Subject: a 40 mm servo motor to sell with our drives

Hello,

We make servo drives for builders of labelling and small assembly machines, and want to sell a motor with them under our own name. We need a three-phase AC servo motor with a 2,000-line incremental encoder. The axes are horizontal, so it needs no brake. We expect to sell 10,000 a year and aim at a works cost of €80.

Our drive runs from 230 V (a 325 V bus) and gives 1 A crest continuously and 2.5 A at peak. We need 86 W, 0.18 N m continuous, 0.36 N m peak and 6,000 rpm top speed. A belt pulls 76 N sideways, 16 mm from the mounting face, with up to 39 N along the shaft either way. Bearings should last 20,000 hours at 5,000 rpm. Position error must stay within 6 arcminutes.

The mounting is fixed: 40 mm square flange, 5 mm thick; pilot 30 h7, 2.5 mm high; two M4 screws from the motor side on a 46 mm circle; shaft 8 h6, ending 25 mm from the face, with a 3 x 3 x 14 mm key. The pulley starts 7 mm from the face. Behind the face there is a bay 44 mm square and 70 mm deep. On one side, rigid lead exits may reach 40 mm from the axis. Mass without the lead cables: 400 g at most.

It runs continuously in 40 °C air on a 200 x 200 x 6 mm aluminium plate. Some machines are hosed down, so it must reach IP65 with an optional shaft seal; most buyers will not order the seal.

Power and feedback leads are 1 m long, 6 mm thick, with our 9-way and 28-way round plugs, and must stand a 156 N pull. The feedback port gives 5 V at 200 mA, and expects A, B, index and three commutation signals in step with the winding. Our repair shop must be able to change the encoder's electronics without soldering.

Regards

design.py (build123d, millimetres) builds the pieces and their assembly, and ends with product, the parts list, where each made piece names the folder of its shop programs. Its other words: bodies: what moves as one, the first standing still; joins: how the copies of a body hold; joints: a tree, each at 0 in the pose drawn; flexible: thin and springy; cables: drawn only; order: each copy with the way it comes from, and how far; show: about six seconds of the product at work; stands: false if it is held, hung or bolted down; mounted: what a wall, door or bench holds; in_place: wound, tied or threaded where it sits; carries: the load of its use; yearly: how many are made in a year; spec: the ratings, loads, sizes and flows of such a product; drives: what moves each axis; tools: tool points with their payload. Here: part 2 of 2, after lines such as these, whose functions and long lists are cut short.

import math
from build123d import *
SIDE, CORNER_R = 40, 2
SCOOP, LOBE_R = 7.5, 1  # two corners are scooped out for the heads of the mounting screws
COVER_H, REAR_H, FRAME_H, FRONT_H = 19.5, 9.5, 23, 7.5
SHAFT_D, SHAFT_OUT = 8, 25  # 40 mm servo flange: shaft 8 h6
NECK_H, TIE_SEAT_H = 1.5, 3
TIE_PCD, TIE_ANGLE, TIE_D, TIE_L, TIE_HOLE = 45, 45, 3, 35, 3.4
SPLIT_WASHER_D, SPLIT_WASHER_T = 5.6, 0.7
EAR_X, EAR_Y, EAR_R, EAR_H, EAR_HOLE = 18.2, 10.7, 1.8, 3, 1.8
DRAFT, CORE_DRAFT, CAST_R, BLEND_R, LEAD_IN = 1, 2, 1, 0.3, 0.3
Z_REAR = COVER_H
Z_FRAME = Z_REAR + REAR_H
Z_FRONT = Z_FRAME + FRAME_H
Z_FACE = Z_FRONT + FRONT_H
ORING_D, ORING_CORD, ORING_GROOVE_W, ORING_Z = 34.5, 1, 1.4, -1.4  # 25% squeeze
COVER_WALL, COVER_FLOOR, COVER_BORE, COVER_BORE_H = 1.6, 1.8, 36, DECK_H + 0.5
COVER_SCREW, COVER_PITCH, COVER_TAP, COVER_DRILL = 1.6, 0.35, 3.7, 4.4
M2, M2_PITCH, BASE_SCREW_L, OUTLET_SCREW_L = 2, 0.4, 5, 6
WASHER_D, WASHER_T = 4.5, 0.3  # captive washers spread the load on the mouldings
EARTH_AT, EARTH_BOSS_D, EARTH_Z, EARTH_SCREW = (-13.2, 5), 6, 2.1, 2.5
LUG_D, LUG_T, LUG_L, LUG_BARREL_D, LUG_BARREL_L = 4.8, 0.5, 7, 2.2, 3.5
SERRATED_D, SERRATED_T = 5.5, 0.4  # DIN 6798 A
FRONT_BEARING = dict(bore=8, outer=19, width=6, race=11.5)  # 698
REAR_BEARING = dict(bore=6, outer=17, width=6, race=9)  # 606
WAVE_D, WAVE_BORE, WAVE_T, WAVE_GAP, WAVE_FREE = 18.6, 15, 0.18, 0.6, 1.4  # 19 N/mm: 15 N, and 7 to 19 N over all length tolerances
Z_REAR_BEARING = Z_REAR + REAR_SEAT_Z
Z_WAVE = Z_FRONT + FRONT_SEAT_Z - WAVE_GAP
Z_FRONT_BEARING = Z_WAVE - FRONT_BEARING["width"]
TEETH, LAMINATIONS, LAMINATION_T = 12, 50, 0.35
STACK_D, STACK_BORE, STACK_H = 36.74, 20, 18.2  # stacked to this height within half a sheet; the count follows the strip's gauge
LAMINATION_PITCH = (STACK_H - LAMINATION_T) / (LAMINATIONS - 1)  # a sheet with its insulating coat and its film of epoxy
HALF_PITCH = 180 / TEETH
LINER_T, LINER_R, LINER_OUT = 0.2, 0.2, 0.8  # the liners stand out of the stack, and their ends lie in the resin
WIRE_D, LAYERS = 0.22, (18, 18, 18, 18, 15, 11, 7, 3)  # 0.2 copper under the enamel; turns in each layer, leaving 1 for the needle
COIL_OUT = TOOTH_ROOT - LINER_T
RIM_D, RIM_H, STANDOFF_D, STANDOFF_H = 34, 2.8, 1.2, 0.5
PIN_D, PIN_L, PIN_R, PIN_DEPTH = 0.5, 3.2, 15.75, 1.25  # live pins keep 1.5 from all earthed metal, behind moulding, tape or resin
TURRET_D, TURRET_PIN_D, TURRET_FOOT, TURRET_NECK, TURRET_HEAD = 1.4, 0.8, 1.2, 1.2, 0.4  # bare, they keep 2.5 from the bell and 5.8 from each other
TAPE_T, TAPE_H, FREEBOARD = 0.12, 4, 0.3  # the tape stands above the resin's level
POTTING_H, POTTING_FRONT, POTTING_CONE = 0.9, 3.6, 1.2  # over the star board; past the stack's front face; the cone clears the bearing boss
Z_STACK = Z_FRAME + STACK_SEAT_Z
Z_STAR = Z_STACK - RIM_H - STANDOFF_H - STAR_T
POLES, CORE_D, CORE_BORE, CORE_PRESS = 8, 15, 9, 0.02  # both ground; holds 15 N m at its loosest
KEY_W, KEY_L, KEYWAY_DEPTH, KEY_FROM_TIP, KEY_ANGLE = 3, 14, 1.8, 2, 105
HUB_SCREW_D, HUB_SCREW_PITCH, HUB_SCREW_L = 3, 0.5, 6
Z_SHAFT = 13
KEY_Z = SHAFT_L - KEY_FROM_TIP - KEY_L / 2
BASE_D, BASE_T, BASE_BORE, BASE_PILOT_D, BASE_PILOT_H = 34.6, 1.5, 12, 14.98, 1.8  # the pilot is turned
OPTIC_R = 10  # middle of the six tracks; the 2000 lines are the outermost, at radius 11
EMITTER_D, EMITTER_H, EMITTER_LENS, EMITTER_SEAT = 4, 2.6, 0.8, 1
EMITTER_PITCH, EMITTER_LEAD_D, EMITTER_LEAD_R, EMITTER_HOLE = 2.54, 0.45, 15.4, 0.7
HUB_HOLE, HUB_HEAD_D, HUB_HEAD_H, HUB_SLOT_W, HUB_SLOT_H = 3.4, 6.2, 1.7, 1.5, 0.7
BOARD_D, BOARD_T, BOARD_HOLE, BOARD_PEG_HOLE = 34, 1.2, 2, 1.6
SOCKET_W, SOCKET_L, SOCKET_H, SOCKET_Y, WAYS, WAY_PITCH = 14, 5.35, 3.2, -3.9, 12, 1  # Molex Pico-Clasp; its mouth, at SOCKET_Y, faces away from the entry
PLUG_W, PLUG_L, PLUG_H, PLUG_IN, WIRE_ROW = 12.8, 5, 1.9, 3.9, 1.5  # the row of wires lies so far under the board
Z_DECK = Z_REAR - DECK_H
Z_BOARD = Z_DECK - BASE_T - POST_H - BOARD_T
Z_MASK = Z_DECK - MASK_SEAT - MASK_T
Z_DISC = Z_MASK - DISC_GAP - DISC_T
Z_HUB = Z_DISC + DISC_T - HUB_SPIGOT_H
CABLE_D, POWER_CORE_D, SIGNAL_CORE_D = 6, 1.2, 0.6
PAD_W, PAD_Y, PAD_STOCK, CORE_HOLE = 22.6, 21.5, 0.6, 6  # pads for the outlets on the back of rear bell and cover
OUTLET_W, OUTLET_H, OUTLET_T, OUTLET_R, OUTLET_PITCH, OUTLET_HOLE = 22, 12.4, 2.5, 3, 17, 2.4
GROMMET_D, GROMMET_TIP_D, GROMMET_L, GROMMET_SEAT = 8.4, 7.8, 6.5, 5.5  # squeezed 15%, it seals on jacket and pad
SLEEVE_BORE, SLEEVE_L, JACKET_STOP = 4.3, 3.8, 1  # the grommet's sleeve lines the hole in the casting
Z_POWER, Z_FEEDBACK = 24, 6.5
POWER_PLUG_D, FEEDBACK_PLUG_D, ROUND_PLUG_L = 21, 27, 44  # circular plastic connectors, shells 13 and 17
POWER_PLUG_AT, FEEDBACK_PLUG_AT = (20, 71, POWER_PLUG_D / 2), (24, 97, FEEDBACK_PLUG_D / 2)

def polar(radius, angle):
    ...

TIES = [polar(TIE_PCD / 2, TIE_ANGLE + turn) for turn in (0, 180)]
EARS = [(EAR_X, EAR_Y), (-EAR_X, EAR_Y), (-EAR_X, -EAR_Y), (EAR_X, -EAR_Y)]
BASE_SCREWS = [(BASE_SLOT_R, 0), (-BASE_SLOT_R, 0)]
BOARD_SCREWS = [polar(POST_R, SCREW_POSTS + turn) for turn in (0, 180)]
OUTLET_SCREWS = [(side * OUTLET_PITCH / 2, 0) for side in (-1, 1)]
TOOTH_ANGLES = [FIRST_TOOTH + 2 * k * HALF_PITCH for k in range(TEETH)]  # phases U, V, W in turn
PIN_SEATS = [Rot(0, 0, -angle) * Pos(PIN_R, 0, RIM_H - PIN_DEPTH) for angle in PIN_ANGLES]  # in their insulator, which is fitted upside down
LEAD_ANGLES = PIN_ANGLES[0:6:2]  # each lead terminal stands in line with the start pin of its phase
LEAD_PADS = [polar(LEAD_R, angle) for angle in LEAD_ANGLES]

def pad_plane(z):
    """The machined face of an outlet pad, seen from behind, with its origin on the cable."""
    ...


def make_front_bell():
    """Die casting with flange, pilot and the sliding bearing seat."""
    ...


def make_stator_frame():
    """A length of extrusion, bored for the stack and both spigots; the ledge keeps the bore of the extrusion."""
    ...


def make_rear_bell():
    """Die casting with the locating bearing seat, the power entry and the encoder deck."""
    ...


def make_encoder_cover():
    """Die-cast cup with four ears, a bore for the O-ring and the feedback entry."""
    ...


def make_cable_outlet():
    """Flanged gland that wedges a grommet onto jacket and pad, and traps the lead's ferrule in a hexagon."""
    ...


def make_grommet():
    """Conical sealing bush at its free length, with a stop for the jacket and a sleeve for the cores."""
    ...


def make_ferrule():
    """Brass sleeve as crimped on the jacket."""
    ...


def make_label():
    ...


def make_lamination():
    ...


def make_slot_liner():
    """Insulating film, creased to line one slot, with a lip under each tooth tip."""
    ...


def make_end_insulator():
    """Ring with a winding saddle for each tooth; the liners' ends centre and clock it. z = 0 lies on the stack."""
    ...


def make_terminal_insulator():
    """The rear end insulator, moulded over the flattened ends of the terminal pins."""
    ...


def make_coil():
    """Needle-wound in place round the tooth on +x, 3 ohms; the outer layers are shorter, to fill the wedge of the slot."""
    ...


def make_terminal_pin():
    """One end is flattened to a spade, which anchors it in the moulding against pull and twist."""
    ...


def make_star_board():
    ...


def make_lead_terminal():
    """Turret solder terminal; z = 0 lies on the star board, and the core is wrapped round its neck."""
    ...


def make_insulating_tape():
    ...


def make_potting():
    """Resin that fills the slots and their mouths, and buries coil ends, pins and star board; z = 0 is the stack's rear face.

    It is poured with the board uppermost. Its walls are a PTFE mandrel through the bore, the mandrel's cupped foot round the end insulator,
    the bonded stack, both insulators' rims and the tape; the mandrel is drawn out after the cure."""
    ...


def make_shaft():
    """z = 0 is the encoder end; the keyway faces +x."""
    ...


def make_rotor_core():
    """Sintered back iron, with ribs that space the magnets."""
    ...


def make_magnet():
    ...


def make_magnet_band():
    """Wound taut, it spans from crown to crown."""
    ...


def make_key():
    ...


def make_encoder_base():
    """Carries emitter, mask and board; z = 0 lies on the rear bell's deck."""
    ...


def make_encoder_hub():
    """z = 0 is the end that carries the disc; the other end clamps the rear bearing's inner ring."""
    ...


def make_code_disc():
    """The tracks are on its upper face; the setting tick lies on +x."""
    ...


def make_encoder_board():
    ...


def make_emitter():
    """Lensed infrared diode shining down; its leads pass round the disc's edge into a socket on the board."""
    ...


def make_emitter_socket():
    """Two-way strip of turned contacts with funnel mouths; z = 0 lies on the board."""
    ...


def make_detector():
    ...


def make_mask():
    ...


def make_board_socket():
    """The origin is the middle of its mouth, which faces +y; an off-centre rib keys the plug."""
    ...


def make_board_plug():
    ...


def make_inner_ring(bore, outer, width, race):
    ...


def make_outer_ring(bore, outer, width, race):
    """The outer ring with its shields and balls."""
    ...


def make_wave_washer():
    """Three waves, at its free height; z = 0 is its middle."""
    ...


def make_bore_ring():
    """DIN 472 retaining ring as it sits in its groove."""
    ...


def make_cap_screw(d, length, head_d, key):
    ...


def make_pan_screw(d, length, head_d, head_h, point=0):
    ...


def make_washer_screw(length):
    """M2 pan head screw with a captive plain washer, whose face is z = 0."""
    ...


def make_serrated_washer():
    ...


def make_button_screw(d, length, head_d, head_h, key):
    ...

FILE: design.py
def make_split_washer():
    with BuildPart() as washer:
        with BuildSketch():
            Circle(SPLIT_WASHER_D / 2)
            Circle(TIE_D / 2 + 0.05, mode=Mode.SUBTRACT)
            Rectangle(SPLIT_WASHER_D, LEAD_IN, align=(Align.MIN, Align.CENTER), mode=Mode.SUBTRACT)
        extrude(amount=SPLIT_WASHER_T)
    return washer.part


def make_o_ring():
    with BuildPart() as seal:
        Torus((ORING_D + ORING_CORD) / 2, ORING_CORD / 2)
    return seal.part


def make_earth_lug():
    """Ring terminal; its barrel points to +y."""
    with BuildPart() as lug:
        with BuildSketch():
            Circle(LUG_D / 2)
            Rectangle(0.8 * LUG_BARREL_D, LUG_L, align=(Align.CENTER, Align.MIN))
            Circle(EARTH_SCREW / 2 + 0.1, mode=Mode.SUBTRACT)
        extrude(amount=LUG_T)
        with BuildSketch(Plane.XZ.offset(-LUG_L)):
            with Locations((0, LUG_BARREL_D / 2 + 0.05)):
                Circle(LUG_BARREL_D / 2)
                Circle(POWER_CORE_D / 2, mode=Mode.SUBTRACT)
        extrude(amount=LUG_BARREL_L)
    return lug.part


def make_round_plug(diameter, contacts):
    """Keyed circular connector with its cable clamp, along z from the cable end; contacts: (circle radius, count)."""
    clamp, shell, mouth = CABLE_D, diameter / 2 - 1.5, ROUND_PLUG_L - 10
    with BuildPart() as plug:
        with BuildSketch(Plane.XZ):
            Polygon((CABLE_D / 2, 0), (clamp, 0), (clamp, 7), (diameter / 2, 15), (diameter / 2, 26), (shell, 26), (shell, 29), (diameter / 2, 29),
                    (diameter / 2, 32), (shell, 32), (shell, ROUND_PLUG_L), (shell - 1.5, ROUND_PLUG_L), (shell - 1.5, mouth), (0, mouth), (0, 7),
                    (CABLE_D / 2, 7), align=None)
        revolve(axis=Axis.Z)
        with BuildSketch(Plane.XY.offset(16)):  # grip flutes
            with PolarLocations(diameter / 2, 12, 15):
                Circle(0.8)
        extrude(amount=10, mode=Mode.SUBTRACT)
        with BuildSketch(Plane.XY.offset(mouth)):
            for radius, count in contacts:
                with PolarLocations(radius, count):
                    Circle(0.6)
            with Locations((shell - 1.7, 0)):  # key
                Rectangle(1.5, 2)
        extrude(amount=7)
    return plug.part


if __name__ == "__main__":
    lamination, liner, coil, pin = make_lamination(), make_slot_liner(), make_coil(), make_terminal_pin()
    magnet, outlet, grommet, label, split_washer = make_magnet(), make_cable_outlet(), make_grommet(), make_label(), make_split_washer()
    tie_screw, base_screw = make_cap_screw(TIE_D, TIE_L, 5.5, 2.5), make_washer_screw(BASE_SCREW_L)
    cover_screw, outlet_screw = make_pan_screw(COVER_SCREW, 6, 3.2, 1.3), make_washer_screw(OUTLET_SCREW_L)
    board_screw, terminal, ferrule = make_pan_screw(1.7, 6, 3.2, 1.4, point=1.3), make_lead_terminal(), make_ferrule()
    rotor, flip = Rot(0, 0, KEY_ANGLE), Rot(180, 0, 0)
    entries = [pad_plane(z).location for z in (Z_POWER, Z_FEEDBACK)]
    assembly = Compound(children=[
        Location((0, 0, Z_REAR)) * make_rear_bell(),  # Rear bell-1
        Location((0, 0, Z_FRAME)) * make_stator_frame(),  # Stator frame-1
        Location((0, 0, Z_FRONT)) * make_front_bell(),  # Front bell-1
        Location((0, 0, 0)) * make_encoder_cover(),  # Encoder cover-1
        *[Location((x, y, Z_REAR + TIE_SEAT_H - SPLIT_WASHER_T), (0, 0, -50)) * split_washer for x, y in TIES],  # Split washer
        *[Location((x, y, Z_REAR + TIE_SEAT_H - SPLIT_WASHER_T)) * flip * tie_screw for x, y in TIES],  # Tie screw
        *[Location((x, y, Z_REAR - EAR_H)) * flip * cover_screw for x, y in EARS],  # Cover screw
        Location((0, 0, Z_REAR + ORING_Z)) * make_o_ring(),  # O-ring-1
        Location((-SCOOP / 2, -SIDE / 2, Z_FRAME + FRAME_H / 2)) * Plane.XZ.location * label,  # Label-1
        Location((SIDE / 2, SCOOP / 2, Z_FRAME + FRAME_H / 2)) * Plane.YZ.location * label,  # Label-2
        *[Location((0, 0, Z_STACK + k * LAMINATION_PITCH)) * lamination for k in range(LAMINATIONS)],  # Stator lamination
        *[Location((0, 0, Z_STACK - LINER_OUT), (0, 0, angle + HALF_PITCH)) * liner for angle in TOOTH_ANGLES],  # Slot liner
        Location((0, 0, Z_STACK)) * flip * make_terminal_insulator(),  # Terminal insulator-1
        Location((0, 0, Z_STACK + STACK_H)) * make_end_insulator(),  # End insulator-1
        *[Location((0, 0, Z_STACK + STACK_H / 2), (0, 0, angle)) * coil for angle in TOOTH_ANGLES],  # Stator coil
        *[Location((0, 0, Z_STACK)) * flip * seat * pin for seat in PIN_SEATS],  # Terminal pin
        Location((0, 0, Z_STAR)) * make_star_board(),  # Star board-1
        *[Location((x, y, Z_STAR)) * terminal for x, y in LEAD_PADS],  # Lead terminal
        Location((0, 0, Z_STAR - POTTING_H - FREEBOARD)) * make_insulating_tape(),  # Insulating tape-1
        Location((0, 0, Z_STACK)) * make_potting(),  # Potting resin-1
        Location((*EARTH_AT, Z_REAR + EARTH_Z), (0, 0, 180)) * make_earth_lug(),  # Earth lug-1
        Location((*EARTH_AT, Z_REAR + EARTH_Z + LUG_T)) * make_serrated_washer(),  # Serrated washer-1
        Location((*EARTH_AT, Z_REAR + EARTH_Z + LUG_T + SERRATED_T)) * make_pan_screw(EARTH_SCREW, 5, 5, 2.1),  # Earth screw-1
        Location((0, 0, Z_SHAFT)) * rotor * make_shaft(),  # Shaft-1
        rotor * Location((SHAFT_D / 2 - KEYWAY_DEPTH, 0, Z_SHAFT + KEY_Z)) * make_key(),  # Key-1
        Location((0, 0, Z_STACK)) * rotor * make_rotor_core(),  # Rotor core-1
        *[Location((0, 0, Z_STACK), (0, 0, KEY_ANGLE + k * 360 / POLES)) * magnet for k in range(POLES)],  # Rotor magnet
        Location((0, 0, Z_STACK)) * rotor * make_magnet_band(),  # Magnet band-1
        Location((0, 0, Z_FRONT_BEARING)) * make_inner_ring(**FRONT_BEARING),  # Front bearing inner-1
        Location((0, 0, Z_FRONT_BEARING)) * make_outer_ring(**FRONT_BEARING),  # Front bearing outer-1
        Location((0, 0, Z_REAR_BEARING)) * make_inner_ring(**REAR_BEARING),  # Rear bearing inner-1
        Location((0, 0, Z_REAR_BEARING)) * make_outer_ring(**REAR_BEARING),  # Rear bearing outer-1
        Location((0, 0, Z_WAVE + WAVE_GAP / 2)) * make_wave_washer(),  # Wave washer-1
        Location((0, 0, Z_REAR_BEARING + REAR_BEARING["width"])) * make_bore_ring(),  # Bore circlip-1
        Location((0, 0, Z_DECK)) * make_encoder_base(),  # Encoder base-1
        *[Location((x, y, Z_DECK - BASE_T)) * flip * base_screw for x, y in BASE_SCREWS],  # Base screw
        Location((0, -OPTIC_R, Z_DECK - EMITTER_SEAT)) * make_emitter(),  # Emitter-1
        Location((0, -OPTIC_R, Z_MASK)) * make_mask(),  # Mask-1
        Location((0, 0, Z_HUB)) * rotor * make_encoder_hub(),  # Encoder hub-1
        Location((0, 0, Z_HUB + HUB_HEAD_H)) * flip * make_button_screw(HUB_SCREW_D, HUB_SCREW_L, 5.7, 1.65, 2),  # Hub screw-1
        Location((0, 0, Z_DISC)) * rotor * make_code_disc(),  # Code disc-1
        Location((0, 0, Z_BOARD)) * make_encoder_board(),  # Encoder board-1
        Location((0, -OPTIC_R, Z_BOARD + BOARD_T)) * make_detector(),  # Detector-1
        Location((0, -EMITTER_LEAD_R, Z_BOARD + BOARD_T)) * make_emitter_socket(),  # Emitter socket-1
        *[Location((x, y, Z_BOARD)) * flip * board_screw for x, y in BOARD_SCREWS],  # Board screw
        Location((0, SOCKET_Y, Z_BOARD - SOCKET_H / 2), (0, 0, 180)) * make_board_socket(),  # Board socket-1
        Location((0, SOCKET_Y, Z_BOARD - SOCKET_H / 2), (0, 0, 180)) * make_board_plug(),  # Board plug-1
        *[entry * Pos(0, 0, (GROMMET_SEAT - GROMMET_L) / 2) * grommet for entry in entries],  # Grommet
        *[entry * Pos(0, 0, GROMMET_SEAT) * ferrule for entry in entries],  # Jacket ferrule
        *[entry * outlet for entry in entries],  # Cable outlet
        *[entry * Pos(x, y, OUTLET_T) * outlet_screw for entry in entries for x, y in OUTLET_SCREWS],  # Outlet screw
        Location(POWER_PLUG_AT, (0, -90, 0)) * make_round_plug(POWER_PLUG_D, [(0, 1), (4.5, 8)]),  # Power plug-1
        Location(FEEDBACK_PLUG_AT, (0, -90, 0)) * make_round_plug(FEEDBACK_PLUG_D, [(1.8, 3), (4.8, 9), (7.8, 16)]),  # Feedback plug-1
    ])


def copies(name, count):
    return [f"{name}-{k}" for k in range(1, count + 1)]


def washer_screw(length, grams):
    return {"bought": f"pan head screw M2x{length} with captive washer", "material": "steel", "finish": "zinc steel", "grams": grams,
            "threads": [{"male": True, "d": M2, "pitch": M2_PITCH, "from": [0, 0, 0], "to": [0, 0, WASHER_T - length]}]}


def cable(diameter, finish, *corners):
    """A cable along straight runs between corners, bent at a little over three diameters."""
    corners, radius = [Vector(c) for c in corners], 3.1 * diameter
    ways = [(b - a).normalized() for a, b in zip(corners, corners[1:])]
    through = [(corners[0], ways[0])]
    for corner, before, after in zip(corners[1:], ways, ways[1:]):
        half = math.radians(before.get_angle(after)) / 2
        if half > 0.01:
            crown = corner + (after - before).normalized() * radius * (1 / math.cos(half) - 1)
            through += [(corner - before * radius * math.tan(half), before), (crown, (before + after).normalized()),
                        (corner + after * radius * math.tan(half), after)]
    through.append((corners[-1], ways[-1]))
    return {"d": diameter, "finish": finish, "through": [["housing", list(at), list(way)] for at, way in through]}


def power_core(finish, lane, z, angle, *ends):
    """From the jacket's end round the bearing boss as far as angle: long enough to solder with the stator held beside the bell."""
    x = (POWER_CORE_D if lane == OUTER_LANE else -POWER_CORE_D) / 2
    return cable(POWER_CORE_D, finish, (x, Y_JACKET, z), (x, lane, z), *[(*polar(lane, a), z) for a in range(60, angle, -30)], *ends)


def phase_core(phase, finish, lane, z):
    """It rises out of its lane to the neck of its terminal."""
    return power_core(finish, lane, z, round(LEAD_ANGLES[phase] + HALF_PITCH), (*LEAD_PADS[phase], Z_STAR - TURRET_FOOT - TURRET_NECK / 2))


def signal_core(way):
    """From the jacket's end across the cover's floor and back into the board plug; the fold unrolls to let the cover come off by 30."""
    x, z = (1.5 - way // 3) * BUNDLE_PITCH, Z_FEEDBACK + (way % 3 - 1.5) * BUNDLE_PITCH
    lane, floor, plug = ((WAYS - 1) / 2 - way) * WAY_PITCH, COVER_FLOOR + 0.6 * SIGNAL_CORE_D, Z_BOARD - WIRE_ROW
    finish = {0: "red plastic", 1: "black plastic"}.get(way, ("blue plastic", "white plastic")[way % 2])
    return cable(SIGNAL_CORE_D, finish, (x, Y_JACKET, z), (x, 14.5, z), (lane, 7, floor), (lane, Y_FOLD, floor), (lane, Y_FOLD, plug),
                 (lane, SOCKET_Y - PLUG_L + PLUG_IN, plug))


def coil_end(angle, side):
    """A coil's start or end wire, over the insulator's rim to its pin."""
    start = Vector(COIL_OUT - 1, side * 0.8, Z_STACK - RIM_H).rotate(Axis.Z, angle)
    return cable(WIRE_D, "copper", start, (*polar(PIN_R, angle + side * HALF_PITCH / 2), Z_STACK - RIM_H - 0.3))


Y_JACKET, Y_FOLD, BUNDLE_PITCH, INNER_LANE, OUTER_LANE = PAD_Y + JACKET_STOP, -13.5, 0.85, 12.6, 15
Z_UPPER_CORES = Z_POWER - 0.2
Z_LOWER_CORES = Z_UPPER_CORES - POWER_CORE_D
ABOVE, BELOW, BEHIND, KEY_SIDE = [0, 0, 1], [0, 0, -1], [0, 1, 0], [*polar(1, KEY_ANGLE), 0]
STACK, LINERS, COILS = copies("Stator lamination", LAMINATIONS), copies("Slot liner", TEETH), copies("Stator coil", TEETH)
MAGNETS, TERMINALS, TURRETS = copies("Rotor magnet", POLES), copies("Terminal pin", 2 * TEETH), copies("Lead terminal", len(LEAD_PADS))

product = {
    "name": "AC servo motor, 40 mm frame, 86 W, with incremental encoder",
    "yearly": 10000,
    "pieces": {
        "Front bell": {"folder": "front_bell", "material": "aluminium A380", "finish": "cast aluminium"},
        "Rear bell": {"folder": "rear_bell", "material": "aluminium A380", "finish": "cast aluminium"},
        "Encoder cover": {"folder": "encoder_cover", "material": "aluminium A380", "finish": "cast aluminium"},
        "Stator frame": {"folder": "stator_frame", "material": "aluminium 6063-T6", "finish": "black paint"},
        "Cable outlet": {"folder": "cable_outlet", "material": "PBT-GF30 V0", "finish": "black plastic"},
        "Grommet": {"folder": "grommet", "material": "rubber NBR", "finish": "black rubber"},
        "Label": {"folder": "label", "material": "PET", "finish": "#96989a plastic"},
        # The strip comes from the mill annealed, with an insulating coat (class C5) on both faces
        "Stator lamination": {"folder": "lamination", "material": "electrical steel M270-35A", "finish": "steel"},
        "Slot liner": {"folder": "slot_liner", "material": "PET", "finish": "white plastic"},
        "End insulator": {"folder": "end_insulator", "material": "PPS-GF40", "finish": "#e2d8bd plastic"},
        "Terminal insulator": {"folder": "terminal_insulator", "material": "PPS-GF40", "finish": "#e2d8bd plastic"},
        "Terminal pin": {"folder": "terminal_pin", "material": "brass C260", "finish": "tin"},
        "Star board": {"folder": "star_board", "material": "FR4", "finish": "green plastic"},
        "Shaft": {"folder": "shaft", "material": "steel C45", "finish": "steel"},
        "Rotor core": {"folder": "rotor_core", "material": "sintered steel", "finish": "steel"},
        "Encoder base": {"folder": "encoder_base", "material": "PPS-GF40", "finish": "black plastic"},
        "Encoder hub": {"folder": "encoder_hub", "material": "brass C360", "finish": "brass"},
        "Encoder board": {"folder": "encoder_board", "material": "FR4", "finish": "green plastic"},
        # Of coils, band, tape and potting only the wire, roving, tape and resin are bought; the maker winds or pours them in place
        "Stator coil": {"bought": "enamelled copper wire 0.2 mm, class H, 5.5 m from the spool", "material": "copper", "finish": "copper", "grams": 1.6},
        # The band is flexible only until its resin has cured
        "Magnet band": {"bought": "aramid roving, wound in epoxy", "material": "aramid", "finish": "#b9a23c plastic", "grams": 0.15, "flexible": True},
        "Insulating tape": {"bought": "self-adhesive polyimide tape 4 mm, class H", "material": "polyimide", "finish": "#c47f17 plastic", "grams": 0.1, "flexible": True},
        "Potting resin": {"bought": "class F filled epoxy potting resin, 3.9 ml", "material": "epoxy resin", "finish": "#6b3a1e plastic", "grams": 6.3},
        "Lead terminal": {"bought": "turret solder terminal 1.4 x 2.8, 5 A", "material": "brass", "finish": "tin", "grams": 0.03},
        "Jacket ferrule": {"bought": "beaded crimp ferrule for 6 mm cable, 5 long", "material": "brass", "finish": "nickel", "grams": 0.44},
        "Key": {"bought": "parallel key DIN 6885 A 3x3x14", "material": "steel C45", "finish": "steel", "grams": 0.9},
        "Front bearing inner": {"bought": "BEARING 698"},
        "Front bearing outer": {"bought": "BEARING 698"},
        "Rear bearing inner": {"bought": "ball bearing 606-2Z C3, 6 x 17 x 6", "material": "bearing steel", "finish": "steel", "grams": 1.5},
        "Rear bearing outer": {"bought": "ball bearing 606-2Z C3, 6 x 17 x 6", "material": "bearing steel", "finish": "steel", "grams": 4.5},
        "Wave washer": {"bought": "bearing preload wave washer 15 x 18.6 x 0.18", "material": "spring steel", "finish": "blackened steel", "grams": 0.15, "flexible": True},
        "Bore circlip": {"bought": "circlip DIN 472 17x1", "material": "spring steel", "finish": "blackened steel", "grams": 0.6, "flexible": True},
        # Tie, cover, outlet, base and hub screws are locked with removable threadlocker
        "Tie screw": {"bought": "ISO4762 M3x35", "finish": "zinc steel"},
        "Split washer": {"bought": "split lock washer M3, 5.6 x 0.7", "material": "spring steel", "finish": "zinc steel", "grams": 0.1},
        "Cover screw": {"bought": "ISO7045 M1.6x6", "finish": "zinc steel"},
        "Outlet screw": washer_screw(OUTLET_SCREW_L, 0.25),
        "Base screw": washer_screw(BASE_SCREW_L, 0.23),
        "Board screw": {"bought": "TAPPING 1.7x6"},
        "Hub screw": {"bought": "ISO7380 M3x6"},
        "Earth screw": {"bought": "ISO7045 M2.5x5"},
        "Serrated washer": {"bought": "serrated lock washer DIN 6798 A 2.7", "material": "spring steel", "finish": "zinc steel", "grams": 0.05},
        "Earth lug": {"bought": "crimp ring terminal M2.5, 0.5 mm2", "material": "copper", "finish": "tin", "grams": 0.2},
        "O-ring": {"bought": "ORING 34.5x1", "material": "rubber NBR"},
        # Magnets, disc and mask are not stock sizes: a magnet maker and a glass etcher make them to order
        "Rotor magnet": {"bought": "NdFeB N40SH crowned arc magnet 5.9 x 2.1 x 18.2", "material": "NdFeB", "finish": "nickel", "grams": 1.47},
        "Code disc": {"bought": "glass code disc 24 x 9 x 0.76, 2000 lines, index and 8-pole commutation tracks, bore ground true to them within 0.005",
                      "material": "glass", "finish": "clear", "grams": 0.74},
        "Mask": {"bought": "glass encoder reticle 6 x 4, 2000 lines", "material": "glass", "finish": "chrome", "grams": 0.02},
        # In continuous duty the encoder reaches 95 C, so emitter, detector and both sockets are grades for 105 C or more
        "Emitter": {"bought": "infrared LED 850 nm 20 mA with collimating lens", "material": "epoxy", "finish": "#55506e plastic", "grams": 0.15},
        "Emitter socket": {"bought": "turned-pin socket strip, 2 ways, 2.54 pitch", "material": "PBT", "finish": "black plastic", "grams": 0.1},
        "Detector": {"bought": "six-channel encoder photodiode IC, optoQFN32 5 x 5, 5 V", "material": "epoxy", "finish": "black plastic", "grams": 0.06},
        "Board socket": {"bought": "Molex Pico-Clasp 202396-1207 socket, 12 ways, rated 105 C", "material": "PA6", "finish": "#e8e0c8 plastic", "grams": 0.25},
        "Board plug": {"bought": "Molex Pico-Clasp 501330-1200 plug, 12 ways, rated 105 C", "material": "PBT", "finish": "white plastic", "grams": 0.2},
        "Power plug": {"bought": "circular plastic plug, shell 13, 9 ways, 600 V 10 A, with cable clamp", "material": "PA6", "finish": "black plastic", "grams": 16},
        "Feedback plug": {"bought": "circular plastic plug, shell 17, 28 ways, with cable clamp", "material": "PA6", "finish": "black plastic", "grams": 24},
    },
    "bodies": {
        "housing": ["Rear bell-1"],
        "rotor": ["Shaft-1", "Key-1", "Rotor core-1", *MAGNETS, "Magnet band-1", "Front bearing inner-1", "Rear bearing inner-1",
                  "Encoder hub-1", "Hub screw-1", "Code disc-1"],
    },
    "joins": [
        *[[a, b, "glue"] for a, b in zip(STACK, STACK[1:])],  # a film of epoxy, rolled onto each coated sheet
        *[[sheet, "Stator frame-1", "glue"] for sheet in STACK],  # epoxy, cured hot so that the frame shrinks onto it
        *[[bell, "Stator frame-1", "glue"] for bell in ("Rear bell-1", "Front bell-1")],  # anaerobic sealant on spigot and face; the tie screws clamp
        *[["Potting resin-1", part, "glue"] for part in (*LINERS, *COILS, "Star board-1")],
        *[[coil, end, "glue"] for coil in COILS for end in ("Terminal insulator-1", "End insulator-1")],
        ["Terminal insulator-1", STACK[0], "glue"], ["End insulator-1", STACK[-1], "glue"],
        *[["Terminal insulator-1", pin, "overmould"] for pin in TERMINALS],
        *[[pin, "Star board-1", "solder"] for pin in (*TERMINALS, *TURRETS)],
        ["Insulating tape-1", "Star board-1", "glue"],
        ["Rotor core-1", "Shaft-1", "press"], ["Key-1", "Shaft-1", "press"],
        *[[magnet, "Rotor core-1", "glue"] for magnet in MAGNETS],
        *[["Magnet band-1", magnet, "glue"] for magnet in MAGNETS],
        ["Front bearing inner-1", "Shaft-1", "press"], ["Rear bearing inner-1", "Shaft-1", "press"],
        ["Rear bearing outer-1", "Rear bell-1", "glue"],  # retaining compound takes up the circlip's play
        ["Bore circlip-1", "Rear bell-1", "snap"],
        ["Code disc-1", "Encoder hub-1", "glue"], ["Emitter-1", "Encoder base-1", "glue"], ["Mask-1", "Encoder base-1", "glue"],
        *[[part, "Encoder board-1", "solder"] for part in ("Emitter socket-1", "Detector-1", "Board socket-1")],
        ["Board plug-1", "Board socket-1", "press"],  # held by its contacts and inner lock, and pulled out by hand
        *[[label, "Stator frame-1", "glue"] for label in copies("Label", 2)],
    ],
    "joints": [{"name": "shaft", "type": "hinge", "on": "housing", "moves": "rotor", "at": [0, 0, Z_FACE], "axis": [0, 0, 1]}],
    "drives": [{"joint": "shaft", "by": ["Stator coil-1", "Rotor magnet-1"], "rated": 0.18, "peak": 0.36, "speed": 36000, "brake": False}],
    "tools": [{"on": "Shaft-1", "at": [0, 0, Z_SHAFT + KEY_Z], "payload_kg": 4}],
    # Rails: 230 V three-phase PWM from the external drive, 1 A crest continuous and 2.5 A peak; 5 V, 200 mA at most, from the drive's feedback port.
    # Motor: power plug, power lead (4 x AWG 22), lead terminals, star board, terminal pins, coils; the earth core ends in the lug on the rear bell.
    # Encoder: feedback plug, feedback lead (5 V, common, A, B and Z pairs, S1 to S3, shield), board plug, encoder board, emitter socket, emitter.
    # Frame, front bell and cover are earthed through their screws and bare joint faces.
    # There is no brake; the fuses, the overload model and the stop circuit, which cuts the three phases, are in the drive's cabinet.
    "cables": [
        cable(CABLE_D, "black rubber", (0, Y_JACKET, Z_POWER), (0, 55, Z_POWER), (-10, 53, 57.2), (-47, 53, 58.3), (-52, 92, 63.2),
              (39, 92, 62.2), (39, *POWER_PLUG_AT[1:]), Vector(POWER_PLUG_AT) - (7, 0, 0)),
        cable(CABLE_D, "black rubber", (0, Y_JACKET, Z_FEEDBACK), (0, 55, Z_FEEDBACK), (-31.6, 54, 45.4), (-51, 56, 52), (-59, 131, 67.7),
              (44, 121, 68.7), (44, *FEEDBACK_PLUG_AT[1:]), Vector(FEEDBACK_PLUG_AT) - (7, 0, 0)),
        phase_core(0, "red plastic", OUTER_LANE, Z_UPPER_CORES),
        phase_core(1, "white plastic", INNER_LANE, Z_LOWER_CORES),
        phase_core(2, "black plastic", INNER_LANE, Z_UPPER_CORES),
        power_core("green plastic", OUTER_LANE, Z_LOWER_CORES, -150, (EARTH_AT[0], -8.5, Z_LOWER_CORES),  # the longest, so the last to come taut
                   (EARTH_AT[0], EARTH_AT[1] - LUG_L + 1, Z_REAR + EARTH_Z + LUG_BARREL_D / 2)),
        *[signal_core(way) for way in range(WAYS)],
        *[coil_end(angle, side) for angle in TOOTH_ANGLES for side in (-1, 1)],
    ],
    "order": [
        {"put": ["Rear bell-1"]},
        {"put": ["Rear bearing outer-1", "Rear bearing inner-1"], "from": ABOVE, "travel": 15},
        {"put": ["Bore circlip-1"], "from": ABOVE, "travel": 10},
        {"put": ["Grommet-1"], "from": BEHIND, "travel": 10},  # threaded on the power lead, like its outlet
        {"put": ["Jacket ferrule-1"], "from": BEHIND, "travel": 10},  # crimped on the jacket, and pull-tested
        {"put": ["Cable outlet-1"], "from": BEHIND, "travel": 16},
        {"put": ["Outlet screw-1", "Outlet screw-2"], "from": BEHIND, "travel": 20},
        {"put": ["Earth lug-1"], "from": ABOVE, "travel": 12},  # crimped on once its core is through the wall
        {"put": ["Serrated washer-1"], "from": ABOVE, "travel": 12},
        {"put": ["Earth screw-1"], "from": ABOVE, "travel": 16},
        # The pins stand in the mould, and the insulator is injected round them
        {"group": "terminals", "steps": [{"put": TERMINALS}, {"put": ["Terminal insulator-1"], "from": ABOVE, "travel": 5}]},
        {"group": "star", "steps": [{"put": ["Star board-1"]}, {"put": TURRETS, "from": BELOW, "travel": 4}]},
        {"group": "winding", "steps": [
            {"put": STACK[:1]},  # stacked on a mandrel with two blades in the slots, and baked under pressure
            *[{"put": [sheet], "from": ABOVE, "travel": 2} for sheet in STACK[1:]],
            {"put": LINERS, "from": ABOVE, "travel": 21},
            {"put": ["@terminals"], "from": BELOW, "travel": 5},
            {"put": ["End insulator-1"], "from": ABOVE, "travel": 5},
            {"put": COILS, "in_place": "wound"},
            {"put": ["@star"], "from": BELOW, "travel": 5},
            {"put": ["Insulating tape-1"], "in_place": "wound"},
            {"put": ["Potting resin-1"], "in_place": "poured"},  # under vacuum, between mandrel and tape; only the terminals' necks stand out
        ]},
        {"group": "stator", "steps": [{"put": ["Stator frame-1"]}, {"put": ["@winding"], "from": ABOVE, "travel": 28}]},  # it cures standing on the ledge
        {"put": ["@stator"], "from": ABOVE, "travel": 10},  # with the phase cores soldered to the terminals, and sealant on spigot and face
        {"group": "rotor", "steps": [
            {"put": ["Shaft-1"]},
            {"put": ["Rotor core-1"], "from": BELOW, "travel": 42},  # the press clocks a pole to the keyway
            {"put": MAGNETS, "from": BELOW, "travel": 42},
            {"put": ["Magnet band-1"], "in_place": "wound"},
            {"put": ["Front bearing inner-1", "Front bearing outer-1"], "from": ABOVE, "travel": 33},
        ]},
        {"put": ["@rotor"], "from": ABOVE, "travel": 46},  # guided between centres; a sleeve through the deck backs the rear inner ring
        {"put": ["Wave washer-1"], "from": ABOVE, "travel": 28},
        {"put": ["Front bell-1"], "from": ABOVE, "travel": 36},  # with sealant on spigot and face
        {"put": copies("Split washer", 2), "from": BELOW, "travel": 14},
        {"put": copies("Tie screw", 2), "from": BELOW, "travel": 48},
        {"group": "base", "steps": [
            {"put": ["Encoder base-1"]},
            {"put": ["Emitter-1"], "from": BELOW, "travel": 10},
            {"put": ["Mask-1"], "from": BELOW, "travel": 8},  # set to the pilot under a microscope within 0.01, then its glue is cured by UV
        ]},
        {"put": ["@base"], "from": BELOW, "travel": 10},
        {"put": copies("Base screw", 2), "from": BELOW, "travel": 16},  # left snug, in the middle of their slots
        # The hub turns on a spindle under a microscope, and the track is centred on its bore within 0.005 before the glue is cured by UV
        {"group": "disc", "steps": [{"put": ["Encoder hub-1"]}, {"put": ["Code disc-1"], "from": BELOW, "travel": 4}]},
        # Direct current from U to V and W draws the rotor to its zero, where the shaft is clamped; the hub is turned until the tick points at the mask
        {"put": ["@disc"], "from": BELOW, "travel": 15},
        {"put": ["Hub screw-1"], "from": BELOW, "travel": 14},
        {"group": "board", "steps": [
            {"put": ["Encoder board-1"]},
            {"put": ["Detector-1", "Emitter socket-1"], "from": ABOVE, "travel": 5},
            {"put": ["Board socket-1"], "from": BELOW, "travel": 3},
        ]},
        {"put": ["@board"], "from": BELOW, "travel": 8},  # it plugs onto the emitter's leads, and comes off again without solder
        # The base is then turned until index and S1 switch at the rotor's zero, and its screws are tightened through the board's notches
        {"put": copies("Board screw", 2), "from": BELOW, "travel": 10},
        {"put": ["O-ring-1"], "from": BELOW, "travel": 18},
        {"group": "cover", "steps": [  # the feedback lead is threaded through before its contacts go into the board plug
            {"put": ["Encoder cover-1"]},
            {"put": ["Grommet-2"], "from": BEHIND, "travel": 10},
            {"put": ["Jacket ferrule-2"], "from": BEHIND, "travel": 10},
            {"put": ["Cable outlet-2"], "from": BEHIND, "travel": 16},
            {"put": ["Outlet screw-3", "Outlet screw-4"], "from": BEHIND, "travel": 20},
        ]},
        {"put": ["Board plug-1"], "path": [[0, -PLUG_IN - 0.5, 0], [0, 0, -10]]},
        {"put": ["@cover"], "from": BELOW, "travel": 20},
        {"put": copies("Cover screw", 4), "from": BELOW, "travel": 27},
        {"put": ["Key-1"], "from": KEY_SIDE, "travel": 6},
        {"put": ["Label-1"], "from": [0, -1, 0], "travel": 5},
        {"put": ["Label-2"], "from": [1, 0, 0], "travel": 5},
        {"put": ["Power plug-1", "Feedback plug-1"], "from": [-1, 0, 0], "travel": 10},
    ],
    "show": [
        *[step for angle in (90, 180, 270, 360) for step in ({"move": {"shaft": angle}, "seconds": 0.45}, {"move": {"shaft": angle}, "seconds": 0.2})],
        {"move": {"shaft": 0}, "seconds": 1},
        {"move": {"shaft": 1080}, "seconds": 2.5, "steady": True},
    ],
    "carries": [{"on": ["Shaft-1"], "newtons": 76, "way": [1, 0, 0]}, {"on": ["Shaft-1"], "newtons": 39}],
    "stands": False,
    "mounted": ["Front bell-1"],
    "spec": {
        "grams": 340, "volts": 230, "watts": 86,
        "mates": [["Front bell-1", "PCD 46"]],
        "loads": [{"joint": "shaft", "newton_metres": 0.36}],
    },
}
